Dear design office,

We buy for public hospitals and water utilities. Their stores now need a driverless reach truck for pallet racks, which a seated member of staff can also drive by hand. We plan a framework tender for about 300 trucks a year. Members buy spares by tender too, so wearing parts such as bearings, tyres and forks should follow published sizes.

The truck handles 1,400 kg at a 600 mm load centre, on pallets 1,100 mm square. The top rack beam is at 6.5 m. Aisles are 3.3 m wide, including 200 mm of total clearance for turning. Doors are 3.7 m high, and below pipes at that height the forks must reach 2.0 m. Pallets may stand 60 mm to one side, and the forks must tip 1.5 degrees down and 3 degrees up. Loaded, we need 1.3 m/s of travel and 0.25 m/s of lift.

Floors are dry, indoors and level, with joints up to 10 mm high. One store is on a suspended floor, so the truck with its battery may weigh 4.0 t at most.

It must work 8 hours on a charge from our 48 V lead-acid batteries, in DIN 43531 C trays of 1,223 x 355 mm in plan. Staff must be able to reach the lifting eyes and watering plugs. Our charging posts press from the left on two contacts, 96 mm apart one above the other, their middle 414 mm above the floor.

People walk in these aisles. The truck must detect them, and anyone beside it or in the seat must be able to stop it. ISO 3691-4 applies, with ISO 22915 for stability, ISO 6055 for protection overhead and ISO 2328 class 2A for the forks.

We understand that you cut, form, machine, weld, paint and assemble in house, and have the usual suppliers of castings, forgings, mouldings, gears, hydraulics and electronics.

Kind regards,
Head of Equipment Purchasing

## Design

**The aisle and the door**

The aisle decides the layout. I steer one drive wheel at the rear through 90 degrees each way, so the truck turns about the middle of its load axle, 1,275 mm ahead. The rear corner with its contact strip then sweeps 1,694 mm. If the mast stood fixed where it can serve a rack, the fork face would be 223 mm ahead of the axle. The pallet corner would sweep √(1,323² + 550²) = 1,433 mm, and with 200 mm of clearance the aisle comes to 3,327 mm. That fails. So the mast rolls back 460 mm between the legs. The pallet corner sweeps 1,023 mm and the aisle comes to 2,917 mm. Reached out, the fork face stands 68 mm ahead of the wheel guards.

The legs are 910 mm apart and the pallet is 1,100 mm wide. The truck must therefore reach out before it lowers a pallet to the floor, and it carries a drawn-in pallet with the forks at least 450 mm up.

The door decides the mast. With the mast closed, each group's top roller stands at least 620 mm above the floor. Two stages of 3.7 m would give at most 3.08 m each, or 6.16 m, and the beam is at 6.5 m. Three stages of 3.0 to 3.2 m give 2,400 mm twice, on top of 2,532 mm of fork height from the carriage alone. The forks reach 7,332 mm and the closed mast with its camera stands 3,326 mm high.

**Lifting**

Two 48 mm rams raise the middle stage, and chains raise the inner stage twice as far. With 1,400 kg on the forks, 280 kg of carriage and forks, 255 kg of inner stage and 330 kg of middle stage, the rams need (2 x 1,935 + 330) x 9.81 = 41 kN. Over 3,619 mm² that is 114 bar, against a relief setting of 145. One 65 mm ram lifts the carriage alone: 2 x 1,680 x 9.81 = 33 kN, or 99 bar. It needs less pressure, so it moves first, and the mast stays closed under the pipes without a sequence valve, as long as its longer hose loses less than the 15 bar between them. For cold oil at full speed that isn't shown: it must be worked out, or a sequence valve added.

At 0.16 m/s the main rams take 35 l/min, which a 16 ml pump gives at about 2,200 rpm. That is 6.6 kW of oil power from an 11 kW motor. The main chains carry 9.5 kN each and break at 67 kN.

The rails are 150 x 50 mm channels with 15 mm walls. The payload sits 813 mm ahead of the mast centre and bends the mast with 11.2 kNm. Shifted fully aside, it puts 64% of that on the nearer inner rail: 7.2 kNm, or 60 MPa. The same channel serves the legs. The payload alone puts 1,400 x 9.81 x 1.273 / 0.48 / 2 = 18 kN on each front reach roller, so a flat bar doubles the flange it runs on to 30 mm. With the mast, the four rollers carry some 70 kN; at 2% that drags with 1.4 kN, and the reach cylinder pulls with 18 kN.

**Fork movements**

Tilting the whole mast 2 degrees forward would move a load at full height out by about 256 mm. I can't spare that stability, so only the carriage tilts. Two 50 mm cylinders push 230 mm below the pivots and give 13 kNm. The load needs 1,400 x 9.81 x 0.748 = 10.3 kNm, and the forks add a little. The shifter hooks over the tilt frame on greased bronze and moves 80 mm each way. Under the payload its sliding faces carry about 80 kN in all. At a friction of 0.15 that takes 12 kN, and the shift cylinder gives 21.

**Driving, steering and stopping**

The 28 Nm motor and 17.96:1 gearbox give 500 Nm at the wheel, at 2 m/s. Rolling at 2% of 4,990 kg takes 0.98 kN, or 168 Nm.

The steering servo gives 380 Nm through 152:1 at 90 degrees a second. Turning the wheel on the spot with the truck empty may take 0.6 x 2,210 x 9.81 x 0.114/√8 = 524 Nm. That uses the motor's peak rating of 760 Nm, so standing turns must be short.

With the load reached out, the drive wheel carries only about 820 kg and grips with some 4.0 kN. It can't stop the truck alone, so both load wheels have hydraulic brakes, which a spring applies when the stop circuit drops. Five stop buttons, three low scanners and the rear contact strip feed a safety controller. Its two channels each hold one of two main contactors in series.

**Balance against weight**

Battery and counterweight hold the truck down. The bumper's two brackets are 150 mm plates that weigh about 120 kg together, so they do two jobs. On their own they would leave 42 kg m in hand in the stacking test, which a truck 3% lighter than my sum would lose. The bumper has little room left behind them, so two 50 mm plates, 205 mm wide and 350 mm high, stand on the floor pans just inside the rear panels. They weigh 56 kg and add 56 x 1.44 = 81 kg m.

I estimate 1,046 kg m of restoring moment against 18,100 kg m of mass times height, reached out at full lift. That tips at 5.8%, or 4.7% after 200 kg m for mast lean. The stacking test asks 4%.

**Making 300 a year**

This is a plate truck. Most structural pieces are S355, sawn or cut by laser or plasma, then welded. Bores that must line up are finished after welding. The slewing bearing's seat and both motor pilots are bored in one set-up, because they line up both motor shafts with their gears. Covers are S235 or DC01 sheet, cut and then bent or rolled. The console, armrest and dashboard are vacuum-formed ABS, which asks for 5 degrees of draft and round edges. The oil tank is rotationally moulded, with 30 mm outer radii.

I buy the motors, gearbox, hydraulics, rollers, tyres, forks, seat, sensors and controllers. Ball bearings, chains and forks are standard sizes.

**Lines across two moving joints**

Five hoses and a cable cross the reach stroke as one flat loop on a tray. Drawn in, their bends run from 82 to 158 mm in radius. Up the mast, four lines run in round grooves at 100 mm radius, and three of them go on over 58 mm. Thermoplastic hose allows 51 mm for the largest.

**Assembly and service**

The chassis is welded first, then takes load wheels, controllers, drive unit, pump and tank. The battery carrier and reach carriage follow, then the cab. The mast is nested complete and hung by two trunnions in open saddles, which carry its weight while shims and eight M14 screws go in. Its centre of mass lies above them, so the crane must steady it until then. Forks and sensors come last.

For battery care, staff fit an extension lead between the battery's plug and its socket, so that the pump keeps its power, and move one pin from the leg to the reach carriage. The reach then draws the battery out 380 mm, clear of the covers over its eyes and plugs. The lead is to come with each truck, but isn't in the model yet: 1 m of two 50 mm² cores, with a plug and a socket like the battery's own. That leaves slack to lay it out to the right, clear of the mast. The pump unit lifts out once the seat's hood and a small hatch beside it are off.

**Check against the brief**

- 1,400 kg at 600 mm: the lift has the force. Stability is to be tested, and 4.7% against 4% is still a thin margin. Before release I must work out the mast's lean, and the sideways and travelling tests of ISO 22915.
- Beam at 6.5 m: met, 7,332 mm.
- Aisle: met, 2,917 mm.
- Door: met, 3,326 mm with the forks below 2.2 m. Above that the backrest stands higher than the mast.
- Forks at 2.0 m under pipes: met in height, backrest top at 3,103 mm, but with cold oil the lifting order is open.
- Side shift 80 mm, tilt 2 degrees down and 4 up: met, against 60 mm, 1.5 and 3.
- Travel and lift: met by calculation, 2 m/s and 0.32 m/s against 1.3 and 0.25.
- Floor joints of 10 mm: cleared when rolling, with the forks raised. Starting with both load wheels against a square edge is missed: loaded, it takes 3,180 x 9.81 x 52 / 133 = 12 kN, and the drive peaks at 7.3. The controls must back off for a run-up, or the joints need ramps, which I must ask the buyer about. The contact strip clears the floor by 25 mm on new tyres. The drive tyre may wear by 10 mm all round at most, which lowers the strip by 10 x 1,673 / 1,275 = 13 mm and leaves 12, less the tyre's squash under load. If that takes more than 2, the wear limit must come down. A strip at 15 mm would be left with 2. The slot above begins at 60 mm, just under the scanner's window.
- Mass under 4.0 t: expected. The stated mass of 3,590 kg is my sum of assemblies. The stability figures use it too, so the truck must be weighed before the tilt test. There, 846 - 0.04 x 18,100 = 122 kg m is in hand. A truck 5% lighter would lose 5% of its own 2,200 kg m, or 110. 410 kg are left under 4.0 t, but more mass shortens the 8 hours.
- 8 hours: 48 x 465 x 0.8 = 17.9 kWh, or 8.1 hours at an estimated 2.2 kW. To be tested, with almost nothing in hand. The 2.2 kW must first be worked out from the members' daily runs and lifts, which I have yet to ask for.
- Battery tray and charging contacts: met, 1,223 x 355 mm, and bars 96 mm apart about a height of 414 mm. Battery access: to be tested, with the extension lead fitted.
- Published sizes for wearing parts: met for ball bearings, chains and forks, which hang on bars to ISO 2328 class 2A. For tyres, mast rollers and the slewing bearing a second source is still to be confirmed. The bronze strips and bushes are our own, but simple to copy. Their drawings come with the first trucks, for the members' spares tenders.
- Driving from the seat: provided, with handwheel, pedals, joystick and a key switch for manual or automatic.
- Detection and stopping: provided. The cab's two stop buttons face outward, where a seated driver may not reach them. So a fifth sits on the console beside the seat, between joystick and display, in the same stop circuit. ISO 3691-4 and the overhead guard's drop test are to be tested. The stopping distance isn't worked out yet, and the scanners' fields depend on it.

design.py (build123d, millimetres) builds the pieces and their assembly, and ends with product, the parts list, where each made piece names the folder of its shop programs. Part 1 of 6:

FILE: design.py
"""Autonomous reach truck for 1400 kg at 600 mm: triplex mast, fork tilt, side shift, 48 V.

The origin lies on the floor under the steering axis; x points to the forks, y to the left.
Plates are sketched on the truck's own datums, so that mating holes share their sizes.
"""

import math
from functools import cache

from build123d import *


# ---------------------------------------------------------------- sizes

PITCH = {3: 0.5, 4: 0.7, 5: 0.8, 6: 1, 8: 1.25, 10: 1.5, 12: 1.75, 14: 2, 16: 2, 20: 2.5}
CLEAR = {3: 3.4, 4: 4.5, 5: 5.5, 6: 6.6, 8: 9, 10: 11, 12: 13.5, 14: 16, 20: 22}
SUNK_HEAD = {4: 8.96, 5: 11.2, 8: 17.92}
SEAT_GRIP = 0.04  # P7, for bearings whose outer ring turns
X, Y, Z = Vector(1, 0, 0), Vector(0, 1, 0), Vector(0, 0, 1)
HANDS = (-1, 1)  # right, left


def tan(degrees):
    return math.tan(math.radians(degrees))


def polar(radius, *angles, about=(0, 0)):
    return [(about[0] + radius * math.cos(math.radians(a)), about[1] + radius * math.sin(math.radians(a))) for a in angles]


def grid(us, vs):
    return [(u, v) for u in us for v in vs]


def both(y):
    return (-y, y)


def moved(points, by):
    return [(u + by[0], v + by[1]) for u, v in points]


def rear_plan(half, corner_x, corner_r, rear_r, rake, front):
    """Left side, corner, crowned rear, corner, right side."""
    x = corner_x - corner_r * tan((90 - rake) / 2)
    return [(front, half), (x, half, corner_r), (x - half * tan(rake), 0, rear_r), (x, -half, corner_r), (front, -half)]


# Body
BODY_Y, BODY_FRONT, CORNER_X, CORNER_R, PANEL_T = 616, 300, -10, 190, 6
BODY = rear_plan(BODY_Y, CORNER_X, CORNER_R, 3000, 8, BODY_FRONT)
INSIDE_Y = BODY_Y - PANEL_T
BELLY, BASE_TOP, FLOOR_Z, HOOD_Z, DECK_Z = 70, 250, 500, 927, 1160
SILL_T, BULK_T, RIB_T, RIB_Y, PAN_T, SHELF_T, DRIVE_T, DECK_T = 15, 15, 30, 205, 50, 15, 30, 6
BULK_X, BAY_Y, DECK_TOP = BODY_FRONT - BULK_T, RIB_Y + RIB_T, DECK_Z + DECK_T
SEAM_S = 1035  # panel edges are (length along the body from its front edge, height)
RIGHT_SWEEP = [(0, 1144), (66, 1138), (163, 1103), (276, 1020), (356, 947), (433, 871), (510, 790), (600, 722), (760, 635), (SEAM_S, 545)]
LEFT_SWEEP = [(0, 1144), (100, 1118), (200, 1068), (277, 1000), (326, 905), (347, 760), (366, 625), (420, 545), (520, 510), (620, 506), (800, 508), (SEAM_S, 545)]
PANEL_GAP = 2
VENT_Z, VENT_W = (1168, 1188), 8
HOOD_Y, HOOD_REAR, HOOD_T, FLOOR_T = (-445, 140), -222, 3, 6
HOOD_SCREWS, LEDGE_SCREWS = grid((-120, 220), [HOOD_Y[1] + 25]), grid([262], (60, 110))
FLOOR_SCREWS = [(-150, 210), (250, 210), (80, 585), (250, 585)]
DECK_SCREWS = grid([BULK_X + BULK_T / 2], (-420, -150, 150, 480))
SEAT_AT, SEAT_HOLES = (62, -215), grid(both(130), both(140))
PEDALS, PEDAL_HOLES, PEDAL_LEAD = grid((70, 190), [470]), grid([0], both(70)), (130, 330)
FLOOR_HATCH, FLOOR_HATCH_SCREWS, HATCH_T = (-118, -6, 290, 480), grid([-62], (280, 490)), 3  # over filler and filter
PUMP_HATCH, PUMP_HATCH_SCREWS = (-56, 158, -497), grid((0, 130), [-511])  # the pump unit lifts out here with its hoses on
HORN_HOLES = polar(30, *range(0, 360, 45), about=(163, 1045))

# Legs and load wheels
RAIL_D, RAIL_W, RAIL_T = 150, 50, 15  # one channel serves legs and mast
LEG_Y, LEG_Z, LEG_BOX_W, LEG_BOX_END, LEG_END = 455, 175, 120, 1100, 1410
LEG_OUT, LEG_WALL, LEG_R = LEG_Y + RAIL_W + LEG_BOX_W, 8, 12
WHEELBASE, LOAD_WHEEL_D, LOAD_WHEEL_W, HUB_D, TYRE_GRIP = 1275, 285, 100, 230, 0.08
AXLE, AXLE_PLATE_T = (WHEELBASE, LOAD_WHEEL_D / 2), 20
AXLE_Y = LEG_Y + RAIL_W + AXLE_PLATE_T
AXLE_SEAT, WHEEL_BEARING, HUB_CLIP = 35, (45, 100, 25), 103.5  # two 6309 side by side, DIN 472 groove
LOAD_BRAKE_HOLES, BRAKE_PORT, LEG_PIPE = grid(both(62), [0]), (WHEELBASE, 82), (AXLE_Y + 48, LEG_Z)
REACH_STOP_SCREWS, REACH_STOP_T = grid([1388], (150, 200)), 30
TRACK_DOUBLER_X = (780, 1400)  # under the flange that the front reach rollers run on
GUARD_X, GUARD_Y, GUARD_LOW, GUARD_T = (934, 1430), 710, 90, 3
GUARD_KNOB, GUARD_SCREW, GUARD_LEAD, GROMMET_D = (969, 565), (1398, AXLE_Y - AXLE_PLATE_T / 2), (660, 205), 26
FENDER_R, FENDER_T, FENDER_W = 172, 6, 112
NOSE_SCANNER, NOSE_SCANNER_HOLES = (1336, 88), grid(both(20), [45])
SKIRT_X, SKIRT_Y, SKIRT_Z, SKIRT_T = (-46, 932), 695, (106, 160), 3
SKIRT_SCREWS, SKIRT_STOP, COLLAR_HOLES = grid((60, 470, 860), [128]), (748, 659), grid(both(24), [0])
BUMPER_RAKE, SLOT_WEB = 10, (424, 436)
BUMPER = rear_plan(700, -40, 310, 2400, BUMPER_RAKE, -10)
BUMPER_FRONT, BUMPER_T, BUMPER_LOW, SCAN_SLOT = -48, 4, 30, (60, 100)  # the contact edge clears a 10 mm joint even when the drive tyre has worn by 10
BUMPER_SCREWS, SCANNER_HANGER_SCREWS = [(-290, 250), (-250, 470)], grid([-285], both(35))
BALLAST_T, BALLAST_W, BALLAST_Y = 150, 105, (75, 600)  # the bumper's brackets are the tall mast's counterweight
BALLAST_PLATE_X, BALLAST_PLATE = -190, (205, 350)  # one stands on each floor pan, behind the tank and the reach cylinder
BUMPER_RIB_Z, BUMPER_RIB = 42, (40, 6)  # backs the contact edge
REAR_SCANNER, REAR_SCANNER_HOLES, BRACKET_T = (-254, 100), grid(both(35), (25, 75)), 4

# Drive unit
DRIVE_WHEEL_D, DRIVE_WHEEL_W, RIM_D, WHEEL_STUDS = 343, 114, 270, polar(55, 18, 90, 162, 234, 306)
DRIVE_AXLE_Z, LAYSHAFT_Y, SPUR_RATIO, GEARBOX_RATIO = DRIVE_WHEEL_D / 2, -100, 3, 17.96
MODULE, RING_TEETH, PINION_TEETH, BACKLASH = 3, 100, 17, 0.2
GEAR_Z, GEAR_W, PINION_W, SPIGOT_D = 410, 30, 34, 120
PINION_BORE, KEY_W, KEYWAY_TO, SLEW_H, SLEW_STEP = 20, 6, 12.8, 30, 5
SLEW_D, SLEW_SEAT, PILOT_PLAY = 280, 5, 0.05  # the slewing bearing's seat and the motor's pilot are bored together
SLEW_INNER, SLEW_OUTER = polar(80, *range(0, 360, 45)), polar(126, *range(30, 360, 60))
MOTOR_PILOT, MOTOR_FEET, MOTOR_H, BRAKE_HOLES = 190, polar(128, 0, 120, 180, 300), 330, polar(72, 90, 210, 330)
STEER_ANGLE, STEER_PILOT, STEER_FEET = 240, 60, polar(70, 15, 105, 195, 285)
STEER_AT = polar(MODULE * (RING_TEETH + PINION_TEETH) / 2, STEER_ANGLE)[0]
VANE_R, VANE_ANGLES, VANE_T, VANE_GAP = (112, 157), (30, 130), 4, 1  # covers the centre switch on one lock and leaves it free on the other; its edge is straight ahead
CENTRE_SWITCH, VANE_SCREWS = polar(149, VANE_ANGLES[0])[0], polar(126, 40, 80, 120)
CENTRE_SWITCH_L = FLOOR_Z - GEAR_Z - GEAR_W - VANE_T - VANE_GAP

# Hydraulics and power electrics
PUMP_AT, PUMP_FEET, MOUNT_H, PUMP_HOLES = (50, -385), grid(both(88), both(88)), 25, grid([0], both(52))
TANK_AT, TANK, TANK_WALL = (70, 385), (400, 220, 280), 5
TANK_PORTS = {"filter": (-132, -45), "filler": (-132, 45), "suction": (125, -45)}
TANK_HOLE_D, TANK_SEAL, TANK_CLAMP_T, FLANGE_T = 50, (50, 68, 2), 8, 6  # the fittings' necks centre the seals and locate the tank
FLANGE_HOLES = grid(both(39), [0])
FLANGE_SCREWS = [p for at in moved(TANK_PORTS.values(), TANK_AT) for p in moved(FLANGE_HOLES, at)]
TANK_RODS = moved(grid([0], both(TANK[1] / 2 + 4.2)), TANK_AT)
VALVE_AT, VALVE_HOLES = (-440, 565), grid(both(118), [0])
INVERTERS, INVERTER_HOLES = grid((-80, -340), [775]), grid(both(100), both(95))
STEER_CONTROL, HARNESS_AT, CONTROL_HOLES = (-40, 585), (-545, 760), grid([0], both(62))
BULK_SWITCHES, LOOP_Z = [(-120, 150), (90, 700)], 290
CONTACTORS, FUSE_AT, CAB_FUSE_AT, DEVICE_HOLES = grid([480], (-60, 30, 120)), (480, -190), (480, -125), grid(both(42), [0])  # one contactor for charging, two in series for the drives
DEVICE_SCREWS = [p for at in (*CONTACTORS, FUSE_AT, CAB_FUSE_AT) for p in moved(DEVICE_HOLES, at)]
BRAKE_ACTUATOR_AT, STEER_FUSE_AT = (280, 640), (-190, 600)
CONTROL_SCREWS = [p for at in INVERTERS for p in moved(INVERTER_HOLES, at)] + moved(CONTROL_HOLES, STEER_CONTROL) + moved(CONTROL_HOLES, HARNESS_AT) + moved(DEVICE_HOLES, STEER_FUSE_AT)
ACTUATOR_SCREWS = moved(CONTROL_HOLES, BRAKE_ACTUATOR_AT)
SOCKET_AT, SOCKET_HOLES = (622, -385), grid(both(15), [0])
CHARGE_AT, CHARGE_HOLES = (112, 414), grid(both(105), [0])

# The six lines to the mast cross the reach stroke side by side, as one flat loop on a tray
LINE_PITCH, LINE_D = 15, (11, 11, 12, 16, 12, 8)  # two for tilt and shift, left main ram, free ram, right main ram, cable
LOOP_LEGS, LOOP_CLAMP_Y, LOOP_TURN_Y, LOOP_CLAMP_HOLES, LOOP_CLAMP_H = (362.5, 602.5), -30, 330, grid([0], both(24)), 16
HOSE_TRAY_X, HOSE_TRAY_Y, HOSE_TRAY_Z, HOSE_TRAY_T = (530, 655), (-210, 503), 259, 3

# Battery, DIN 43531 C
BATTERY_X, BATTERY_Y, BATTERY_Z, TRAY_T, DOUBLER_T = (306, 661), 611.5, (325, 1140), 5, 4
TRAY_RIM, LIFT_HOLES, SIGHT_HOLE, SIGHT_D = 1060, grid((390, 587), [1103]), (485, 1030), 46
CELL, CELL_POLE = (83, 198, 650), 55
CELLS = [(sum(BATTERY_X) / 2 + 85 * (i - 1.5), 200 * ((k if i % 2 == 0 else 5 - k) - 2.5)) for i in range(4) for k in range(6)]
CARRIER_FRONT, CARRIER_Y, CARRIER_T, RETAINER_T, RETAINER_SCREWS = BATTERY_X[1] + 3, BATTERY_Y + 2, 6, 8, grid((480, 600), [283])
BATTERY_OUT, CARRIER_RAIL, CARRIER_RAIL_X, CARRIER_PLAY = 380, (20, 4), (305, 930), 1  # the mast draws the carrier out along two greased angles
CARRIER_LOW, CARRIER_RAIL_Y = BASE_TOP + CARRIER_RAIL[1], CARRIER_Y - CARRIER_T - CARRIER_PLAY - CARRIER_RAIL[1]
LOCK_AT, TOW_AT, LOCK_PIN_D, KEEPER, CARRIER_STOP_T = (745, 535), (722, 482), 20, (50, 40, 51), 20  # one pin locks the carrier to the leg, or ties it to the reach carriage

# Guard and cab
ROOF_Z, ROOF_REAR, ROOF_FRONT, ROOF_T = (2025, 2130), -168, (366, 421), 5
ROOF = [(ROOF_FRONT[1], BODY_Y), (CORNER_X - CORNER_R * tan(22.5), BODY_Y, CORNER_R), (ROOF_REAR, BODY_Y + ROOF_REAR - CORNER_X + CORNER_R * tan(22.5), 60)]
ROOF += [(p[0], -p[1], *p[2:]) for p in ROOF[::-1]]
ROOF_BARS, ROOF_BAR = (30, 225, 285, 345), (10, 50)
POST_D, POST_WALL, FOOT_T, FOOT_SCREWS = 50, 5, 10, [(-110, 535), (5, 565)]
POST_AT = polar(CORNER_R - PANEL_T - POST_D / 2, 105, about=(CORNER_X, BODY_Y - CORNER_R))[0]
HANGER_T, HANGER_SCREWS, HANGER_SLOTS = 6, grid((30, 185, 335), [2045]), grid([55 + 74 * k for k in range(5)], [1922])
STOP_AT, LAMP_AT, BOX_HOLES, BOX_H, BOX_FLOOR = (429, 1692), (91, 2106), grid(both(33), [-27]), 48, 11
SIDE_SENSOR_AT, SIDE_SENSOR_HOLES = (436, 1650), grid([0], (105, 135))
COVER_X, COVER_Y, COVER_Z, COVER_T = (302, 589), (-BODY_Y, 366), (1150, 1303), 2
COVER_PILLARS, DASH_PILLARS = grid((345, 545), (-555, 320)), grid((350, 440), [490])
ARMREST_PILLARS, CONSOLE_PILLARS = grid([440], (-490, -230)), grid([385], (-40, 60, 170, 270))
CONSOLE_STOP, STOP_HOLE_D, STOP_RING_T = (360, 115), 22.4, 1  # the seated driver's stop button
PILLARS = {"long": COVER_Z[1] - COVER_T - DECK_TOP, "middle": 80, "short": 50}
SHELL_WALL, RIM_GAP = 3, 0.5
COLUMN_AT, COLUMN_HOLES, COLUMN_RAKE, COLUMN_L = (100, 312), grid(both(48), [0]), 20, 165
NAV_AT, NAV_HOLES = (-5, -290), grid(both(55), both(72))
RADIO_AT, BEACON_AT, SPOT_AT, SMALL_HOLES = (95, -290), (185, -290), (-135, -290), grid([0], both(34))

# Cabinet
CAB_X, CAB_Z, CAB_D, CAB_T, SPACER_L, MOUNT_T = (-12, 384), (1230, 1832), 129, 2, 6, 4
CAB_LOW_SCREWS, CAB_TOP_SCREWS = grid((40, 270), [1272]), grid((40, 330), [1803])
DOOR_SCREW_Z, DOOR_SCREW_D, CLINCH_D = (1330, 1760), 116, 5.4
GLAND_Z, GLAND_X, GLAND_D = (1450, 1530, 1600, 1680, 1755), 170, 62
RESET_Z, MODE_Z = 1275, 1325  # on the front wall
COMPUTER_AT, COMPUTER_HOLES = (215, 1680), grid(both(122), both(55))
SAFETY_AT, CONVERTER_AT, IMU_AT, MODULE_HOLES = (290, 1510), (260, 1360), (105, 1350), grid(both(62), [0])
BOARD_AT, BOARD, BOARD_HOLES, STANDOFF_L = (130, 1500), (130, 90, 1.6), grid(both(60), both(40)), 12
BOARD_CORNER, BOARD_HOLE_D = 3, 3.2
BREAKER_AT, BREAKER_HOLES = (29, 1145), [(-20, 66), (35, -66)]

# Reach carriage and mast
REACH, REACH_ROLLERS, REACH_PLATE_T, REACH_TOP = 460, (365, 845), 25, 1184
REACH_BEAMS, REACH_BEAM_T, REACH_Z, REACH_TIE_X, REACH_TIE_T = (335, 590), 25, (85, 255), 664, 10
REACH_RAM, REACH_FLANGE, REACH_PIN_X = (-290, LEG_Z), grid(both(42), both(42)), 550
BUFFERS = grid(both(385), [LEG_Z])
MAST_X, STAGE_GAP = 825, 5
RAIL_REAR, RAIL_FRONT = MAST_X - RAIL_D / 2, MAST_X + RAIL_D / 2
REACH_Y, MAST_SHIM_T = LEG_Y - STAGE_GAP - REACH_PLATE_T, 1  # the shims are picked to suit the two weldments
OUTER_Y = REACH_Y - MAST_SHIM_T
MIDDLE_Y, INNER_Y, CARRIAGE_Y = (OUTER_Y - k * (RAIL_W + STAGE_GAP) for k in (1, 2, 3))
OUTER_Z, MIDDLE_Z, INNER_Z = (60, 3091), (60, 3305), (135, 3305)
MIDDLE_ROLLERS, INNER_ROLLERS, ROLLER_D = (135, 620), (205, 700), 119.5
MAIN_STROKE, FREE_DOWN, FREE_UP = 2400, 2382, 100
MAST_SCREW_X, MAST_SCREW_Z = 38, (310, 1120)
MAST_SCREWS = grid((MAST_X - MAST_SCREW_X, MAST_X + MAST_SCREW_X), MAST_SCREW_Z)
TRUNNION_D, SADDLE_Z = 45, 1147  # the mast hangs in two saddles while it is screwed on
SCREEN_Y, SCREEN_T, SCREEN_CORNER, SCREEN_BAR, SCREEN_BAR_Z = 400, 4, 20, (40, 6), (1250, 2070)  # clear, between the cab and the mast
SCREEN_SCREWS = grid((-360, 0, 360), SCREEN_BAR_Z)
TIE_T, TIE_Y, TIE_GAP_X, INNER_TIE_X = 40, 470, 672, 707
RAM_GUIDE_Z, TOP_TIE_T, HEAD_Z = 2913, 30, 3263
SLANT_AT, SLANT, SLANT_L, SLANT_ENCODER, PAD_T = (880, 2360), 27, 295, -270, 15
RAM_AT, RAM_D, RAM_L, PLUNGER_D = (708, 390), 62, 2870, 48
RAM_GUIDE_D, RAM_GUIDE_WALL = RAM_D + 1, 8
SHEAVE_AT, CHAIN_R, CHAIN_Y, SHEAVE_W, SHEAVE_PLATE_T = (668, 3190), 62, 325, 32, 12
SHEAVE_BEARING, SHIM_T, AXIS_D = (35, 72, 27), 3.5, 35  # 3207
HOSE_AT, HEAD_PULLEY_Z, HEAD_R, HOSE_R, PULLEY_W, LUG_T = (686, 174), 3151, 100, 58, 30, 15  # the lines' radii on the head and crosshead pulleys
MAST_LINES = {-1: ((6, -9.3), (16, 4.2)), 1: ((11, -6.7), (11, 6.7))}  # diameter and groove: on the right the sensor cable and the free ram's DN10 hose, on the left two DN6 hoses
GROOVE_PLAY, PULLEY_RIM = 0.4, 9
ANCHOR_LUG_Z, ANCHOR_SHANK, ADJUSTER_SHANK, ANCHOR_HEAD, CHAIN_PITCH = 340, (-74, 22), (-66, 86), 34, 15.875  # an adjuster takes up 68, or 2.2% of a main chain
FOOT_TIE_SCREWS, FOOT_TIE_T = grid(both(337), (78, 112)), 20
FREE_RAM_X, FREE_RAM_D, FREE_RAM_L, FREE_CHAIN_Y = 792, 80, 1330, 75
INNER_FOOT_Z, INNER_FOOT_T, INNER_TIE_Z, INNER_HEAD_Z, INNER_TIE_Y = 180, 50, 1440, 3220, INNER_Y - 24  # tie and head pass between the sheave plates
FREE_RAM_Z = INNER_FOOT_Z + INNER_FOOT_T
CROSSHEAD_Z = FREE_RAM_Z + FREE_RAM_L + 60 + FREE_DOWN / 2
CROSS_PULLEY_Y = FREE_CHAIN_Y + SHEAVE_BEARING[2] / 2 + SHIM_T + 0.3
TIE_CLAMPS, FOOT_CLAMPS = grid(both(HOSE_AT[1] + HEAD_R), [1152]), grid(both(CROSS_PULLEY_Y + PULLEY_W / 2), [330])
CLAMP_HOLES, CLAMP_BRACKET_T = grid(both(18), [0]), 6
WIRE_AT, WIRE_HOLES, FREE_WIRE_AT, REACH_WIRE_AT = (662, -430), grid([0], both(30)), (190, 3262), (850, 374)
CAMERA_AT, CAMERA_HOLES, CAMERA_ARM_SCREWS = (555, -60, 3250), grid(both(15), [25]), grid([628], (-75, -45))
JUNCTION_X, JUNCTION_Z, JUNCTION_D = (697, 929), (367, 693), 85
JUNCTION_SCREWS, JUNCTION_LID_X, JUNCTION_LID_D, IO_AT, MODULE_EAR = grid([825], (410, 650)), (780, 870), 25, (810, 530), 4.5

# Fork carriage, ISO 2328 class 2A: 407 over the bars, lips 16 x 13, lower edge 76 over the blade's underside
FORK_FACE, FORK_TOP, FORK_L, FORK_W, FORK_T, FORK_H, FORK_Y, HEEL_R = 1038, 2432, 1150, 100, 40, 505, 245, 22
BAR_X, BAR_T, BAR_H, BAR_Y, LIP = FORK_FACE - FORK_T, 30, 80, 395, (16, 13)
BAR_LOW = FORK_TOP - FORK_T + 76
BAR_TOP = BAR_LOW + 407
LATCH_Y = [h * (98 + 49 * k) for h in HANDS for k in range(5)]
HOOK_H, HOOK_W, SHIFT_JAW, SHIFTER_POST_W = 50, 60, 25, 60
CARRIAGE_T, CARRIAGE_ROLLERS, CARRIAGE_BEAM_T = 25, (2562, 2697, 3052), 25
CARRIAGE_BEAMS, CARRIAGE_IN = ((2560, 2680), (2990, 3110)), CARRIAGE_Y - 25
PIVOT, BUSH_D, PIVOT_LUG_Y, PIVOT_HOLES = (890, 2740), 42, CARRIAGE_IN - CARRIAGE_T - 3.8, polar(30, 60, 300)
PIVOT_PLAY, PIVOT_PIN_L, PIVOT_GREASE = 0.04, CARRIAGE_Y - PIVOT_LUG_Y - 0.5, (4, 33)
TILT_RANGE, TILT_Y, TILT_Z, TILT_PINS, PIN_D, EYE_GAP = (-4, 2), 190, 2510, (780, 912), 20, 34
CHEEK_Y, ANCHOR_Z, SELECTOR_AT = 2 * TILT_Y - CARRIAGE_IN - LUG_T, 2565, (190, 2635)
SELECTOR_HOLES, CARRIAGE_UNITS = grid([0], both(30)), grid(both(SELECTOR_AT[0]), [SELECTOR_AT[1]])  # the sensor module on the right, the selector valve on the left
FRAME_X, FRAME_T, FRAME_Y, FRAME_Z, FRAME_NOTCH = 937, 25, 350, (2482, 2815), (150, 2507)
STRIP_T, STRIP_W, STRIP_WEAR, STRIP_Z = 6, 32, 1, (2510, 2797)  # the screw heads lie under the running face by the wear allowance
STRIP_L, STRIP_SCREW_Y, PAD_SCREW_Y, LOW_STRIP_L, LOW_STRIP_SCREW_Y, LOW_STRIP_Y = 594, (-275, -90, 90, 275), (-180, 0, 180), 170, both(60), 262
HOOK_PLAY = 2  # takes the scatter of rolled plate and welds; the load draws the hooks onto the rear strip
SHIFTER_HOOK = (55, 60, BAR_X - BAR_T - FRAME_X + STRIP_T + HOOK_PLAY, SHIFT_JAW)  # depth, height, gap, jaw
KEEPER_HOOK, KEEPER_HOOK_W, KEEPER_HOOK_Y = (50, 40, BAR_X - BAR_T - FRAME_X + HOOK_PLAY, 16), 50, 42  # the shifter's two lower hooks, screwed on behind the frame
KEEPER_HOOK_SCREWS = [(y + v, FRAME_Z[0] + 12) for y in both(KEEPER_HOOK_Y) for v in both(13)]
SHIFT, SHIFT_Z, SHIFT_BASE, SHIFT_LUG_Y, SHIFT_EARS, SHIFT_HOOK_Y = 80, 2640, -225, 125, grid((-175, 0), both(62)), 150
SHIFT_X, SHIFT_LUG, SHIFT_NECK, SHIFT_FLOAT, SHIFT_END_PLAY = FRAME_X - 2, (60, 80, 40), 20, 2.5, 0.3  # the rod's neck floats in the lug, so that it only pushes and pulls
BACKREST_X, BACKREST_Y, BACKREST_Z, BACKREST_T, BACKREST_SCREW_Z = (965, 1015), BAR_Y + 1, (2700, 3535), 10, (2725, 2775)
BACKREST_SCREWS = grid([BAR_X - BAR_T / 2], BACKREST_SCREW_Z)
BACKREST_RAIL_Z, BACKREST_RAIL_W, BACKREST_BAR, BACKREST_BARS = 3000, 40, (30, 8), (-240, -80, 80, 240)
SCANNER_FOOT_Z, SCANNER_H, SCANNER_X, SCANNER_HOLES, FOOT_PLATE_T = 2216, 60, 968, grid(both(20), [0]), 14
SKID_X, SKID_W, SKID_RAMP, SKID_ANGLE = (914, 1037), 88, 20, 30  # the foot rides up a 10 mm step either way
GUIDE_ROD, GUIDE_ROD_D, GUIDE_SCREWS, GUIDE, GUIDE_SLEEVE_D = (1010, 34), 12, grid(both(14), [BAR_LOW + 45]), (32, 90, 60), 12  # within the forks at their closest
SONAR_AT = (0, 2838)  # between the forks at any spread

# The load
PALLET, PALLET_GAP = (1100, 1100, 115), 82
CARTON = (340, 1100, 338)
CARTON_ROWS, TOP_CARTONS = [(1245, 0), (1245, 1), (1245, 2), (1592, 0), (1947, 0)], [(1893, 1), (1880, 2)]


# ---------------------------------------------------------------- sketch and feature helpers


def trace(points, closed=False):
    """Lines through the corners (u, v), rounded where a corner is (u, v, radius)."""
    runs = []
    for k, point in enumerate(points):
        here = Vector(*point[:2])
        if len(point) < 3 or not point[2]:
            runs.append([here])
            continue
        a, b = ((Vector(*points[(k + step) % len(points)][:2]) - here).normalized() for step in (-1, 1))
        half = math.radians(a.get_angle(b)) / 2
        reach = point[2] / math.tan(half)
        runs.append([here + a * reach, here + (a + b).normalized() * (point[2] / math.sin(half) - point[2]), here + b * reach])
    edges = []
    for run, after in zip(runs, runs[1:] + runs[:closed]):
        if len(run) == 3:
            edges.append(Edge.make_three_point_arc(*run))
        if (after[0] - run[-1]).length > 1e-6:
            edges.append(Edge.make_line(run[-1], after[0]))
    return Wire(edges)


def outline(*points):
    area = sum(a[0] * b[1] - a[1] * b[0] for a, b in zip(points, points[1:] + points[:1]))
    return Face(trace(points if area > 0 else points[::-1], closed=True))


def symmetric(*half):
    """An outline from its half on the side of +u."""
    return outline(*half, *((-p[0], *p[1:]) for p in half[::-1]))


def symmetric_y(*half):
    """An outline from its half on the side of +v."""
    return outline(*half, *((p[0], -p[1], *p[2:]) for p in half[::-1]))


def span(u0, u1, v0, v1, r=0):
    return outline((u0, v0, r), (u1, v0, r), (u1, v1, r), (u0, v1, r))


def beside(points, distance, closed=False):
    """The same run of corners, so far to its left."""
    out = []
    for k, point in enumerate(points):
        here = Vector(*point[:2])
        before = (here - Vector(*points[k - 1][:2])).normalized() if k or closed else None
        after = (Vector(*points[(k + 1) % len(points)][:2]) - here).normalized() if k < len(points) - 1 or closed else before
        before = after if before is None else before
        there = here + Z.cross(before + after) * (distance / (1 + before.dot(after)))
        radius = point[2] - distance * math.copysign(1, before.cross(after).Z) if len(point) > 2 and point[2] else 0
        out.append((there.X, there.Y, radius))
    return out


def strip(points, t):
    """The section of a sheet that lies to the left of a run of corners."""
    return outline(*points, *beside(points, t)[::-1])


def folded(t, r, *points):
    """The same, with the inner radius r at every bend."""
    left = [(b[0] - a[0]) * (c[1] - b[1]) > (b[1] - a[1]) * (c[0] - b[0]) for a, b, c in zip(points, points[1:], points[2:])]
    return strip([points[0], *((*p, r + t * turn) for p, turn in zip(points[1:], left)), points[-1]], t)


def holes(points, d, plane=Plane.XY):
    with Locations(*(plane.location * Pos(*p) for p in points)):
        Hole(d / 2)


def posts(points, d, z0, z1, plane=Plane.XY, mode=Mode.ADD):
    with Locations(*(plane.location * Pos(*p, (z0 + z1) / 2) for p in points)):
        Cylinder(d / 2, abs(z1 - z0), mode=mode)


def pockets(points, d, z0, z1, plane=Plane.XY):
    posts(points, d, z0, z1, plane, Mode.SUBTRACT)


def blind_taps(points, d, depth, plane):
    """Threads that run against the plane's normal, drilled three pitches deeper."""
    pockets(points, d, -depth, 0, plane)
    pockets(points, math.floor((d - PITCH[d]) * 10 + 0.5) / 10, -depth - 3 * PITCH[d], -depth, plane)


def countersinks(points, d, plane, deeper=0):
    """Through holes for ISO 10642 screws, sunk into the plane."""
    with Locations(*(plane.location * Pos(*p) for p in points)):
        CounterSinkHole(CLEAR[d] / 2, SUNK_HEAD[d] / 2 + deeper, counter_sink_angle=90)


def grease_holes(points, depth, plane):
    """For DIN 71412 M6 nipples, against the plane's normal."""
    pockets(points, 6, -8, 0, plane)
    pockets(points, 5, -depth, -8, plane)


def keyhole(at, d, width, reach, t):
    """A hole with a slot toward +v."""
    holes([at], d)
    cut(span(at[0] - width / 2, at[0] + width / 2, at[1], at[1] + reach, 8), 0, t)


def slab(face, z0, z1, plane=Plane.XY, mode=Mode.ADD):
    extrude(plane.offset(z0) * face, z1 - z0, dir=plane.z_dir, mode=mode)


def cut(face, z0, z1, plane=Plane.XY):
    slab(face, z0, z1, plane, Mode.SUBTRACT)


def slots(points, length, width, z0, z1, plane=Plane.XY):
    with BuildSketch(plane.offset(z0)) as sketch:
        with Locations(*points):
            SlotOverall(length, width)
    extrude(sketch.sketch, z1 - z0, dir=plane.z_dir, mode=Mode.SUBTRACT)


def spin(*profile, plane=Plane.XY, mode=Mode.ADD):
    """Revolves the corners (radius, z) about the plane's normal."""
    revolve(plane * (Plane.XZ * outline(*profile)), Axis(plane.origin, plane.z_dir), mode=mode)


def ring(bore, d, z0, z1, edge=0.5):
    a, b = bore / 2, d / 2
    spin((a, z0 + edge), (a + edge, z0), (b - edge, z0), (b, z0 + edge), (b, z1 - edge), (b - edge, z1), (a + edge, z1), (a, z1 - edge))


def pan(u0, u1, v0, v1, depth, t):
    """A sheet on z = 0 with four walls folded up, open by 0.3 at the corners."""
    bend, gap = 2 * t, t + 0.3
    slab(folded(t, t, (u0, depth), (u0, 0), (u1, 0), (u1, depth)), -v1 + bend, -v0 - bend, Plane.XZ)
    slab(folded(t, t, (v0, depth), (v0, 0), (v1, 0), (v1, depth)), u0 + bend, u1 - bend, Plane.YZ)
    for u in (u0, u1 - t):
        slab(span(u, u + t, v0 + gap, v1 - gap), bend + t, depth)
    for v in (v0, v1 - t):
        slab(span(u0 + gap, u1 - gap, v, v + t), bend + t, depth)


def top(z):
    return Plane.XY.offset(z)


def face_at(point, normal, x_dir):
    return Plane(point, x_dir=x_dir, z_dir=normal)


def shape(part):
    return part.part.solid()


def mirrored(piece, plane=Plane.XZ):
    with BuildPart() as part:
        add(piece)
        mirror(about=plane, mode=Mode.REPLACE)
    return shape(part)


def plate(face, t, *drilled):
    """A flat plate on z = 0 with its holes, given as (places, diameter)."""
    with BuildPart() as part:
        extrude(face, t, dir=Z)
        for points, d in drilled:
            holes(points, d)
    return shape(part)


# ---------------------------------------------------------------- chassis


def inside_body(clear=0):
    return outline(*beside(BODY, PANEL_T + clear))


def bay(x1, y0, y1=BODY_Y, clear=0):
    """The floor plan inside the panels, behind x1 and between y0 and y1."""
    return (inside_body(clear) & span(-400, x1, y0, y1)).face()


def wrap_panel(edges, t=PANEL_T, windows=()):
    """A flat outline of (length along the body, height), rolled onto the body's left half and cut square to its skin."""
    spare = 20
    plan = [(BODY_FRONT + spare, BODY_Y), *BODY[1:]]
    skin = [(edge, edge.length) for edge in trace(plan).edges()]

    def onto(point):
        along = point.X + spare
        for edge, length in skin:
            if along <= length:
                return edge @ (along / length) + Z * point.Y, Z.cross(edge % (along / length))
            along -= length

    def knife(edge):
        count = 1 if edge.bounding_box().size.X < 1e-3 else max(6, round(edge.length / 16))
        steps = [k / count for k in range(count + 1)]
        marks = [onto(edge @ u) for u in steps]
        return Face.make_surface_from_curves(*(Edge.make_spline([at + inward * depth for at, inward in marks], parameters=steps) for depth in (-3, t + 3)))

    piece = Solid.extrude(strip(plan, t), Z * 2500)
    for k, loop in enumerate([edges, *windows]):
        parts = sorted(piece.split(Shell([knife(e) for e in loop]), keep=Keep.ALL), key=lambda s: s.volume)
        piece = parts[-1 if k else 0]
    return piece


def sweep_edge(points, s0=0, s1=SEAM_S, gap=0):
    """The sweeping edge of a red panel between two lengths, or the edge above it."""
    curve = Edge.make_spline([Vector(s + gap * (0 < s < SEAM_S), z + gap) for s, z in points])
    for s, keep in ((s0, Keep.TOP), (s1, Keep.BOTTOM)):
        if 0 < s < SEAM_S:
            curve = curve.split(Plane.YZ.offset(s), keep=keep)
    return curve


def closed_over(edge, *corners):
    """The loop from the end of a sweeping edge through the corners back to its start."""
    end, start = edge @ 1, edge @ 0
    return [edge, *trace([(end.X, end.Y), *corners, (start.X, start.Y)]).edges()]


def red_panel(points):
    with BuildPart() as part:
        add(wrap_panel(closed_over(sweep_edge(points), (SEAM_S, BASE_TOP), (0, BASE_TOP))))
    return shape(part)


def make_left_panel():
    with BuildPart() as part:
        add(red_panel(LEFT_SWEEP))
        pockets(moved(CHARGE_HOLES, CHARGE_AT), 6, -BODY_Y, -INSIDE_Y, Plane.XZ)
        slots([CHARGE_AT], 70, 30, -BODY_Y, -INSIDE_Y, Plane.XZ)
        pockets(HORN_HOLES, 7, -BODY_Y, -INSIDE_Y, Plane.XZ)
    return shape(part)


def make_right_panel():
    return mirrored(red_panel(RIGHT_SWEEP))


def make_sill():
    with BuildPart() as part:
        slab(strip(beside(BODY, PANEL_T - SILL_T), SILL_T), BELLY, BASE_TOP)
        holes([p for p in SKIRT_SCREWS if p[0] < BODY_FRONT], 6, Plane.XZ)
        holes([(130, 205)], 36, Plane.XZ)  # scanner and stop leads
    return shape(part)


def hose_way(wider=0):
    return span(*both(RIB_Y - 3 + wider), *(LOOP_Z + v for v in both(23 + wider)), 20 + wider)


def make_bulkhead():
    with BuildPart() as part:
        slab(span(-INSIDE_Y, INSIDE_Y, BELLY, DECK_Z), 0, BULK_T)
        cut(hose_way(), 0, BULK_T)
        keyhole(REACH_RAM, 66, 28, 55, BULK_T)
        holes(grid(both(LEG_PIPE[0]), [LEG_Z]), 24)  # brake pipes
        holes(moved(REACH_FLANGE, REACH_RAM) + BULK_SWITCHES[:1], 12)
        holes(BULK_SWITCHES[1:], 18)
        holes(BUFFERS + moved(VALVE_HOLES, VALVE_AT), 8)
        holes(CONTROL_SCREWS + ACTUATOR_SCREWS, 6)
        blind_taps([(y, -BULK_T / 2) for x, y in DECK_SCREWS], 8, 18, face_at((0, DECK_Z, 0), Y, X))
    return shape(part)


def make_rib():
    with BuildPart() as part:
        rear = bay(0, BAY_Y).bounding_box().min.X
        slab(outline((rear, BELLY), (BULK_X, BELLY), (BULK_X, FLOOR_Z - DRIVE_T), (rear, FLOOR_Z - DRIVE_T)), 0, RIB_T)
        cut(span(150, 255, 230, 440, 25), 0, RIB_T)
    return shape(part)


def from_below(points):
    return [(x, -y) for x, y in points]


def make_drive_plate():  # sketched as seen from below
    with BuildPart() as part:
        slab(span(-208, BULK_X, -BAY_Y, BAY_Y), 0, DRIVE_T)
        holes([(0, 0)], MOTOR_PILOT)
        pockets([(0, 0)], SLEW_D, DRIVE_T - SLEW_SEAT, DRIVE_T)
        holes(from_below([STEER_AT]), STEER_PILOT)
        holes(from_below(SLEW_OUTER), CLEAR[10])
        holes(from_below(MOTOR_FEET), 10)
        holes(from_below([CENTRE_SWITCH]), 12)
        holes(from_below(moved(STEER_FEET, STEER_AT) + HOOD_SCREWS + [p for p in FLOOR_SCREWS if p[1] < BAY_Y]), 8)
    return shape(part)


def make_floor_pan():
    with BuildPart() as part:
        slab(bay(BULK_X, BAY_Y), 0, PAN_T)
        blind_taps(TANK_RODS, 8, 20, top(PAN_T))
    return shape(part)


def make_ballast_plate():
    return plate(span(*both(BALLAST_PLATE[0] / 2), 0, BALLAST_PLATE[1]), PAN_T)


def make_pump_shelf():
    return plate(bay(170, -BODY_Y, -BAY_Y), SHELF_T, ([PUMP_AT], 170), (moved(PUMP_FEET, PUMP_AT), 8), ([(x, -y) for x, y in FOOT_SCREWS], 12))


def make_corner_shelf():
    with BuildPart() as part:
        slab(bay(BULK_X, 505), 0, SHELF_T)
        cut(span(28, 330, 450, 560, 20), 0, SHELF_T)
        holes(FOOT_SCREWS, 12)
        holes([p for p in FLOOR_SCREWS if p[1] > BAY_Y], 8)
    return shape(part)


def make_hood_ledge():
    return plate(outline((BULK_X, -400), (BULK_X, 130), (240, 130, 8), (240, -400, 8)), 10, (LEDGE_SCREWS, 8))


def make_bumper_bracket():  # tapped on both faces, so that it serves either side
    with BuildPart() as part:
        slab((strip(beside(BODY, -BALLAST_W), BALLAST_W + PANEL_T - SILL_T) & span(-400, -130, *BALLAST_Y)).face(), 0, BALLAST_T)
        blind_taps(BUMPER_SCREWS, 10, 18, top(BALLAST_T))
        blind_taps(from_below(BUMPER_SCREWS), 10, 18, face_at((0, 0, 0), -Z, X))
    return shape(part)


def channel(z0, z1):
    """The mast and leg profile along z: its back on y = 0, its flanges toward +y."""
    a, b = RAIL_D / 2, RAIL_D / 2 - RAIL_T
    slab(symmetric((a, 0), (a, RAIL_W), (b, RAIL_W), (b, RAIL_T)), z0, z1)


def make_reach_channel():
    with BuildPart() as part:
        channel(BODY_FRONT, LEG_END)
        holes([(z - LEG_Z, x) for x, z in REACH_STOP_SCREWS], 12, Plane.XZ)
    return shape(part)


def make_track_doubler():
    return plate(span(*both(RAIL_W / 2), *both(RAIL_T / 2)), TRACK_DOUBLER_X[1] - TRACK_DOUBLER_X[0])


def make_left_leg():
    with BuildPart() as part:
        wall = LEG_WALL
        slab(span(LEG_OUT - LEG_BOX_W, LEG_OUT, BASE_TOP - RAIL_D, BASE_TOP, LEG_R), BODY_FRONT, LEG_BOX_END, Plane.YZ)
        cut(span(LEG_OUT - LEG_BOX_W + wall, LEG_OUT - wall, BASE_TOP - RAIL_D + wall, BASE_TOP - wall, LEG_R - wall), BODY_FRONT, LEG_BOX_END, Plane.YZ)
        pockets([p for p in SKIRT_SCREWS if p[0] > BODY_FRONT], 6, -LEG_OUT, wall - LEG_OUT, Plane.XZ)
        pockets([GUARD_KNOB], 8, BASE_TOP - wall, BASE_TOP)
    return shape(part)


def make_right_leg():
    return mirrored(make_left_leg())


def make_leg_cap():
    return plate(span(-48, 48, -70, 70, 6), 8, ([(0, 0)], 9))


def make_axle_plate():
    with BuildPart() as part:
        low = BASE_TOP - RAIL_D
        slab(outline((LEG_BOX_END, low), (1150, low, 30), (1200, 55, 40), (1350, 55, 40), (LEG_END, low + 20, 20), (LEG_END, BASE_TOP), (LEG_BOX_END, BASE_TOP)), 0, AXLE_PLATE_T)
        holes([AXLE], 50)
        holes([BRAKE_PORT], 20)
        holes(moved(LOAD_BRAKE_HOLES, AXLE), 8)
        holes(REACH_STOP_SCREWS, CLEAR[12])  # room for the screws' tips
        blind_taps([(GUARD_SCREW[0], -AXLE_PLATE_T / 2)], 8, 18, face_at((0, BASE_TOP, 0), Y, X))
    return shape(part)


def make_stub_axle():
    with BuildPart() as part:
        seat, end = WHEEL_BEARING[0] / 2 - 0.005, AXLE_SEAT + 2 * WHEEL_BEARING[2] - 0.5
        spin((0, -19), (23.9, -19), (24.9, -18), (24.9, 0), (30, 0), (30, AXLE_SEAT - 3), (27, AXLE_SEAT), (seat, AXLE_SEAT), (seat, end - 1), (seat - 1, end), (0, end))
        blind_taps([(0, 0)], 12, 26, top(end))
    return shape(part)


def make_wheel_hub():
    with BuildPart() as part:
        r, seat, end = HUB_D / 2, (WHEEL_BEARING[1] - SEAT_GRIP) / 2, AXLE_SEAT + 2 * WHEEL_BEARING[2]
        z0, z1 = 5, 5 + LOAD_WHEEL_W
        spin((r - 1, z0), (r, z0 + 1), (r, z1 - 1), (r - 1, z1), (95, z1), (95, end + 8), (seat + 1, end + 8), (seat, end + 7), (seat, end + 3.15), (HUB_CLIP / 2, end + 3.15), (HUB_CLIP / 2, end), (seat, end),
             (seat, AXLE_SEAT), (44, AXLE_SEAT), (44, 30), (95, 30), (95, z0))
    return shape(part)


def make_axle_cap():
    with BuildPart() as part:
        ring(CLEAR[12], 54, 0, 6)
    return shape(part)


def make_reach_stop():
    return plate(outline((REACH_ROLLERS[1] + REACH + 62, 120), (1405, 120, 5), (1405, 230, 5), (REACH_ROLLERS[1] + REACH + 62, 230)), REACH_STOP_T, (REACH_STOP_SCREWS, CLEAR[12]))


GUARD_PLAN = [(GUARD_X[1], AXLE_Y + 3), (GUARD_X[1], 655), (1380, GUARD_Y), (GUARD_X[0], GUARD_Y), (GUARD_X[0], LEG_OUT + 2)]


def make_left_wheel_guard():
    with BuildPart() as part:
        slab(folded(GUARD_T, 4, *GUARD_PLAN), GUARD_LOW, BASE_TOP)
        cut(outline((1180, GUARD_LOW - 5), (1215, 108, 15), (1275, 108, 15), (1300, GUARD_LOW - 5)), -GUARD_Y, -700, Plane.XZ)
        holes(moved(NOSE_SCANNER_HOLES, NOSE_SCANNER), CLEAR[4], Plane.XZ.offset(-GUARD_Y))
        pockets([GUARD_LEAD], GROMMET_D, GUARD_X[0], GUARD_X[0] + GUARD_T, Plane.YZ)
    return shape(part)


def make_right_wheel_guard():
    return mirrored(make_left_wheel_guard())


def make_guard_lid():
    with BuildPart() as part:
        inner = LEG_Y + RAIL_W - 12
        slab(outline((GUARD_X[1], inner, 7), *((*p, 7) for p in GUARD_PLAN[1:4]), (GUARD_X[0], inner, 7)), 0, GUARD_T)
        cut(span(WHEELBASE - 108, WHEELBASE + 108, AXLE_Y, AXLE_Y + LOAD_WHEEL_W + 12, 5), 0, GUARD_T)
        holes([GUARD_KNOB, GUARD_SCREW], CLEAR[8])
    return shape(part)


def fender_line():
    slope = 42
    apex = FENDER_R / math.cos(math.radians(slope))
    end = BASE_TOP + GUARD_T - AXLE[1] + FENDER_T * math.cos(math.radians(slope))
    half = (apex - end) / tan(slope)
    return [(half, end), (0, apex, FENDER_R), (-half, end)]


def make_fender():
    with BuildPart() as part:
        slab(strip(fender_line(), FENDER_T), -FENDER_W / 2, FENDER_W / 2)
    return shape(part)


def make_fender_cheek():
    return plate(outline(*beside(fender_line(), FENDER_T)), GUARD_T)


def make_left_skirt():
    with BuildPart() as part:
        wall = LEG_OUT + SKIRT_T
        slab(folded(SKIRT_T, 4, (wall, SKIRT_Z[0]), (wall, SKIRT_Z[1]), (SKIRT_Y, SKIRT_Z[1]), (SKIRT_Y, BASE_TOP), (LEG_OUT + 1, BASE_TOP)), *SKIRT_X, Plane.YZ)
        holes(SKIRT_SCREWS, CLEAR[6], Plane.XZ)
        pockets([SKIRT_STOP], 28, BASE_TOP - SKIRT_T, BASE_TOP)
        pockets(moved(COLLAR_HOLES, SKIRT_STOP), 3, BASE_TOP - SKIRT_T, BASE_TOP)
    return shape(part)


def make_right_skirt():
    return mirrored(make_left_skirt())


def behind_seam(face):
    return (face & span(-500, BUMPER_FRONT, -800, 800)).face()


def make_bumper():
    with BuildPart() as part:
        slab(behind_seam(strip(BUMPER, BUMPER_T)), BUMPER_LOW, BASE_TOP)
        centre = (-40, BUMPER[0][1] - BUMPER[1][2])
        end = polar(400, 120, about=centre)[0]
        cut(symmetric_y(centre, end, (-500, end[1])), *SCAN_SLOT)
        for ys in (SLOT_WEB[::-1], [-y for y in SLOT_WEB]):  # two webs keep the slotted strip in one piece on the rolls
            slab(strip([(BUMPER[2][0] + abs(y) * tan(BUMPER_RAKE), y) for y in ys], BUMPER_T), *SCAN_SLOT)
    return shape(part)


def make_bumper_rib():
    return plate(behind_seam(strip(beside(BUMPER, BUMPER_T), BUMPER_RIB[0])), BUMPER_RIB[1])


def make_bumper_deck():
    face = behind_seam((outline(*BUMPER) - outline(*beside(BODY, -2))).face())
    return plate(face, BUMPER_T, ([(x, h * y) for x, y in BUMPER_SCREWS for h in HANDS], CLEAR[10]), (SCANNER_HANGER_SCREWS, CLEAR[4]))


def make_scanner_hanger():
    with BuildPart() as part:
        x = REAR_SCANNER[0] + BRACKET_T
        slab(folded(BRACKET_T, 4, (x, REAR_SCANNER[1] + 5), (x, BASE_TOP), (-305, BASE_TOP)), -52, 52, Plane.XZ)
        holes(SCANNER_HANGER_SCREWS, 4, top(BASE_TOP))
        holes(moved(REAR_SCANNER_HOLES, (0, REAR_SCANNER[1])), CLEAR[5], Plane.YZ.offset(x))
    return shape(part)


def make_hose_tray():
    with BuildPart() as part:
        (y0, y1), z = HOSE_TRAY_Y, HOSE_TRAY_Z
        slab(folded(HOSE_TRAY_T, 4, (y0, z + 25), (y0, z), (y1, z), (y1, z + 25)), BODY_FRONT, HOSE_TRAY_X[1], Plane.YZ)
        cut(span(HOSE_TRAY_X[0], 700, y0 - 20, LOOP_CLAMP_Y + 50, 10), z, z + 25)
        cut(span(628, 700, REACH_Y - 15, y1 + 20, 10), z, z + 25)
        holes(moved(LOOP_CLAMP_HOLES, (LOOP_LEGS[0], LOOP_CLAMP_Y)), 5, top(z))
    return shape(part)


def make_carrier_rail():
    with BuildPart() as part:
        leg, t = CARRIER_RAIL
        slab(outline((0, 0), (leg, 0), (leg, t), (t, t), (t, leg), (0, leg)), *both((CARRIER_RAIL_X[1] - CARRIER_RAIL_X[0]) / 2), Plane.YZ)
    return shape(part)


LOCK_HOLE_D, CARRIER_UNDER = LOCK_PIN_D + 1, BATTERY_Z[0] - CARRIER_T


def make_carrier_keeper():
    return plate(span(*both(KEEPER[0] / 2), *both(KEEPER[1] / 2)), KEEPER[2], ([(0, 0)], LOCK_HOLE_D))

def make_carrier_lug():
    x, y = LOCK_AT
    return plate(outline((590, 458, 8), (TOW_AT[0] + 26, 458, 15), (x + 25, 510, 15), (x + 25, y + 26, 20), (590, y + 26, 8)), LUG_T, ([LOCK_AT, TOW_AT], LOCK_HOLE_D))


def make_carrier_stop():
    return plate(span(BODY_FRONT + 3, LOCK_AT[0] - KEEPER[0] / 2 - BATTERY_OUT, 278, CARRIER_UNDER), CARRIER_STOP_T)


def make_tow_lug():
    x, y, wall = *TOW_AT, LEG_Y - STAGE_GAP
    return plate(outline((x - 27, wall), (x + 27, wall), (x + 27, y + 26, 22), (x - 27, y + 26, 22)), LUG_T, ([TOW_AT], LOCK_HOLE_D))


def make_battery_carrier():
    with BuildPart() as part:
        y, z, front = CARRIER_Y, BATTERY_Z[0], CARRIER_FRONT
        slab(folded(CARRIER_T, 8, (y, CARRIER_LOW), (y, z), (-y, z), (-y, CARRIER_LOW)), BODY_FRONT, front - 12, Plane.YZ)
        slab(folded(CARRIER_T, 8, (BODY_FRONT, z - CARRIER_T), (front + CARRIER_T, z - CARRIER_T), (front + CARRIER_T, z + 50)), -590, 590, Plane.XZ)
        holes(RETAINER_SCREWS, CLEAR[10], Plane.XZ)
    return shape(part)


def make_battery_retainer():
    face = outline((440, CARRIER_LOW + 2, 5), (671, CARRIER_LOW + 2, 5), (671, 381, 10), (555, 378, 190), (461, 312), (440, 312, 5))
    return plate(face, RETAINER_T, (RETAINER_SCREWS, CLEAR[10]))


# ---------------------------------------------------------------- battery tray

TRAY_Y = BATTERY_Y - DOUBLER_T - TRAY_T


def make_tray_floor():
    return plate(span(BATTERY_X[0] + TRAY_T, BATTERY_X[1] - TRAY_T, -TRAY_Y, TRAY_Y), TRAY_T)


def make_tray_side():
    return plate(span(-TRAY_Y, TRAY_Y, BATTERY_Z[0] + 3, TRAY_RIM), TRAY_T)


def tray_end(low):
    return outline((BATTERY_X[0], low, 8), (BATTERY_X[1], low, 8), (BATTERY_X[1], BATTERY_Z[1], 8), (BATTERY_X[0], BATTERY_Z[1], 42))


def make_tray_end():
    return plate(tray_end(BATTERY_Z[0]), TRAY_T, (LIFT_HOLES, 28), ([SIGHT_HOLE], SIGHT_D))


def make_tray_doubler():
    return plate(tray_end(TRAY_RIM), DOUBLER_T, (LIFT_HOLES, 28))


# ---------------------------------------------------------------- overhead guard and cab

POST_REAR_S = 575


def make_right_post_shell():
    with BuildPart() as part:
        edge = sweep_edge(RIGHT_SWEEP, 0, POST_REAR_S, PANEL_GAP)
        loop = closed_over(edge, (505, 1300, 900), (462, ROOF_Z[0]), (300, ROOF_Z[0]), (300, COVER_Z[1], 20), (0, COVER_Z[1]))
        add(wrap_panel(loop, windows=[span(390, 426, 1640, 1968, 16).edges()]))
        slots(grid((118, 205), VENT_Z), 74, VENT_W, -BODY_Y, -INSIDE_Y, Plane.XZ)
        pockets(CAB_LOW_SCREWS, 6, -BODY_Y, -INSIDE_Y, Plane.XZ)
        pockets(moved(BREAKER_HOLES, BREAKER_AT), 5, -BODY_Y, -INSIDE_Y, Plane.XZ)
        pockets([BREAKER_AT], GROMMET_D, -BODY_Y, -INSIDE_Y, Plane.XZ)
        mirror(about=Plane.XZ, mode=Mode.REPLACE)
    return shape(part)


def make_left_post_shell():
    with BuildPart() as part:
        edge = sweep_edge(LEFT_SWEEP, 0, 545, PANEL_GAP)
        add(wrap_panel(closed_over(edge, (490, 1550, 20), (425, 1560, 30), (425, ROOF_Z[0]), (325, ROOF_Z[0]), (325, DECK_TOP, 12), (0, DECK_TOP))))
    return shape(part)


def make_post_tube():
    with BuildPart() as part:
        posts([(0, 0)], POST_D, 0, ROOF_Z[1] - ROOF_T - FLOOR_Z - FOOT_T)
        holes([(0, 0)], POST_D - 2 * POST_WALL)
    return shape(part)


def make_post_foot():
    return plate(bay(25, 512, clear=0.5), FOOT_T, (FOOT_SCREWS, CLEAR[12]), ([POST_AT], 14))


def make_roof_ring():
    with BuildPart() as part:
        slab(strip(ROOF, PANEL_T), *ROOF_Z)
        cut(outline((ROOF_FRONT[0], ROOF_Z[0]), (ROOF_FRONT[1] + 10, ROOF_Z[0]), (ROOF_FRONT[1] + 10, ROOF_Z[1]), (ROOF_FRONT[1], ROOF_Z[1])), -BODY_Y, BODY_Y, Plane.XZ)
        holes(HANGER_SCREWS, 6, Plane.XZ)
        pockets(moved(BOX_HOLES, LAMP_AT), 4, INSIDE_Y, BODY_Y, Plane.XZ)
        pockets([LAMP_AT], 14, INSIDE_Y, BODY_Y, Plane.XZ)
    return shape(part)


def make_visor():
    with BuildPart() as part:
        slab(strip([(0, -INSIDE_Y), (100, 0, 3500), (0, INSIDE_Y)], PANEL_T), 0, 112)
    return shape(part)


def make_roof_bar():
    return plate(span(0, ROOF_BAR[0], -ROOF_BAR[1], 0), 2 * INSIDE_Y)


def make_roof_plate():
    with BuildPart() as part:
        slab((outline(*beside(ROOF, PANEL_T)) & span(-400, ROOF_BARS[1] + 5, -700, 700)).face(), 0, ROOF_T)
        for y in (-100, 70, 240, 410):
            cut(span(-110, 10, y - 55, y + 55, 20), 0, ROOF_T)
            cut(span(60, 200, y - 55, y + 55, 20), 0, ROOF_T)
        holes(moved(NAV_HOLES, NAV_AT) + [p for at in (RADIO_AT, BEACON_AT, SPOT_AT) for p in moved(SMALL_HOLES, at)], 5)
        holes([NAV_AT], 40)
    return shape(part)
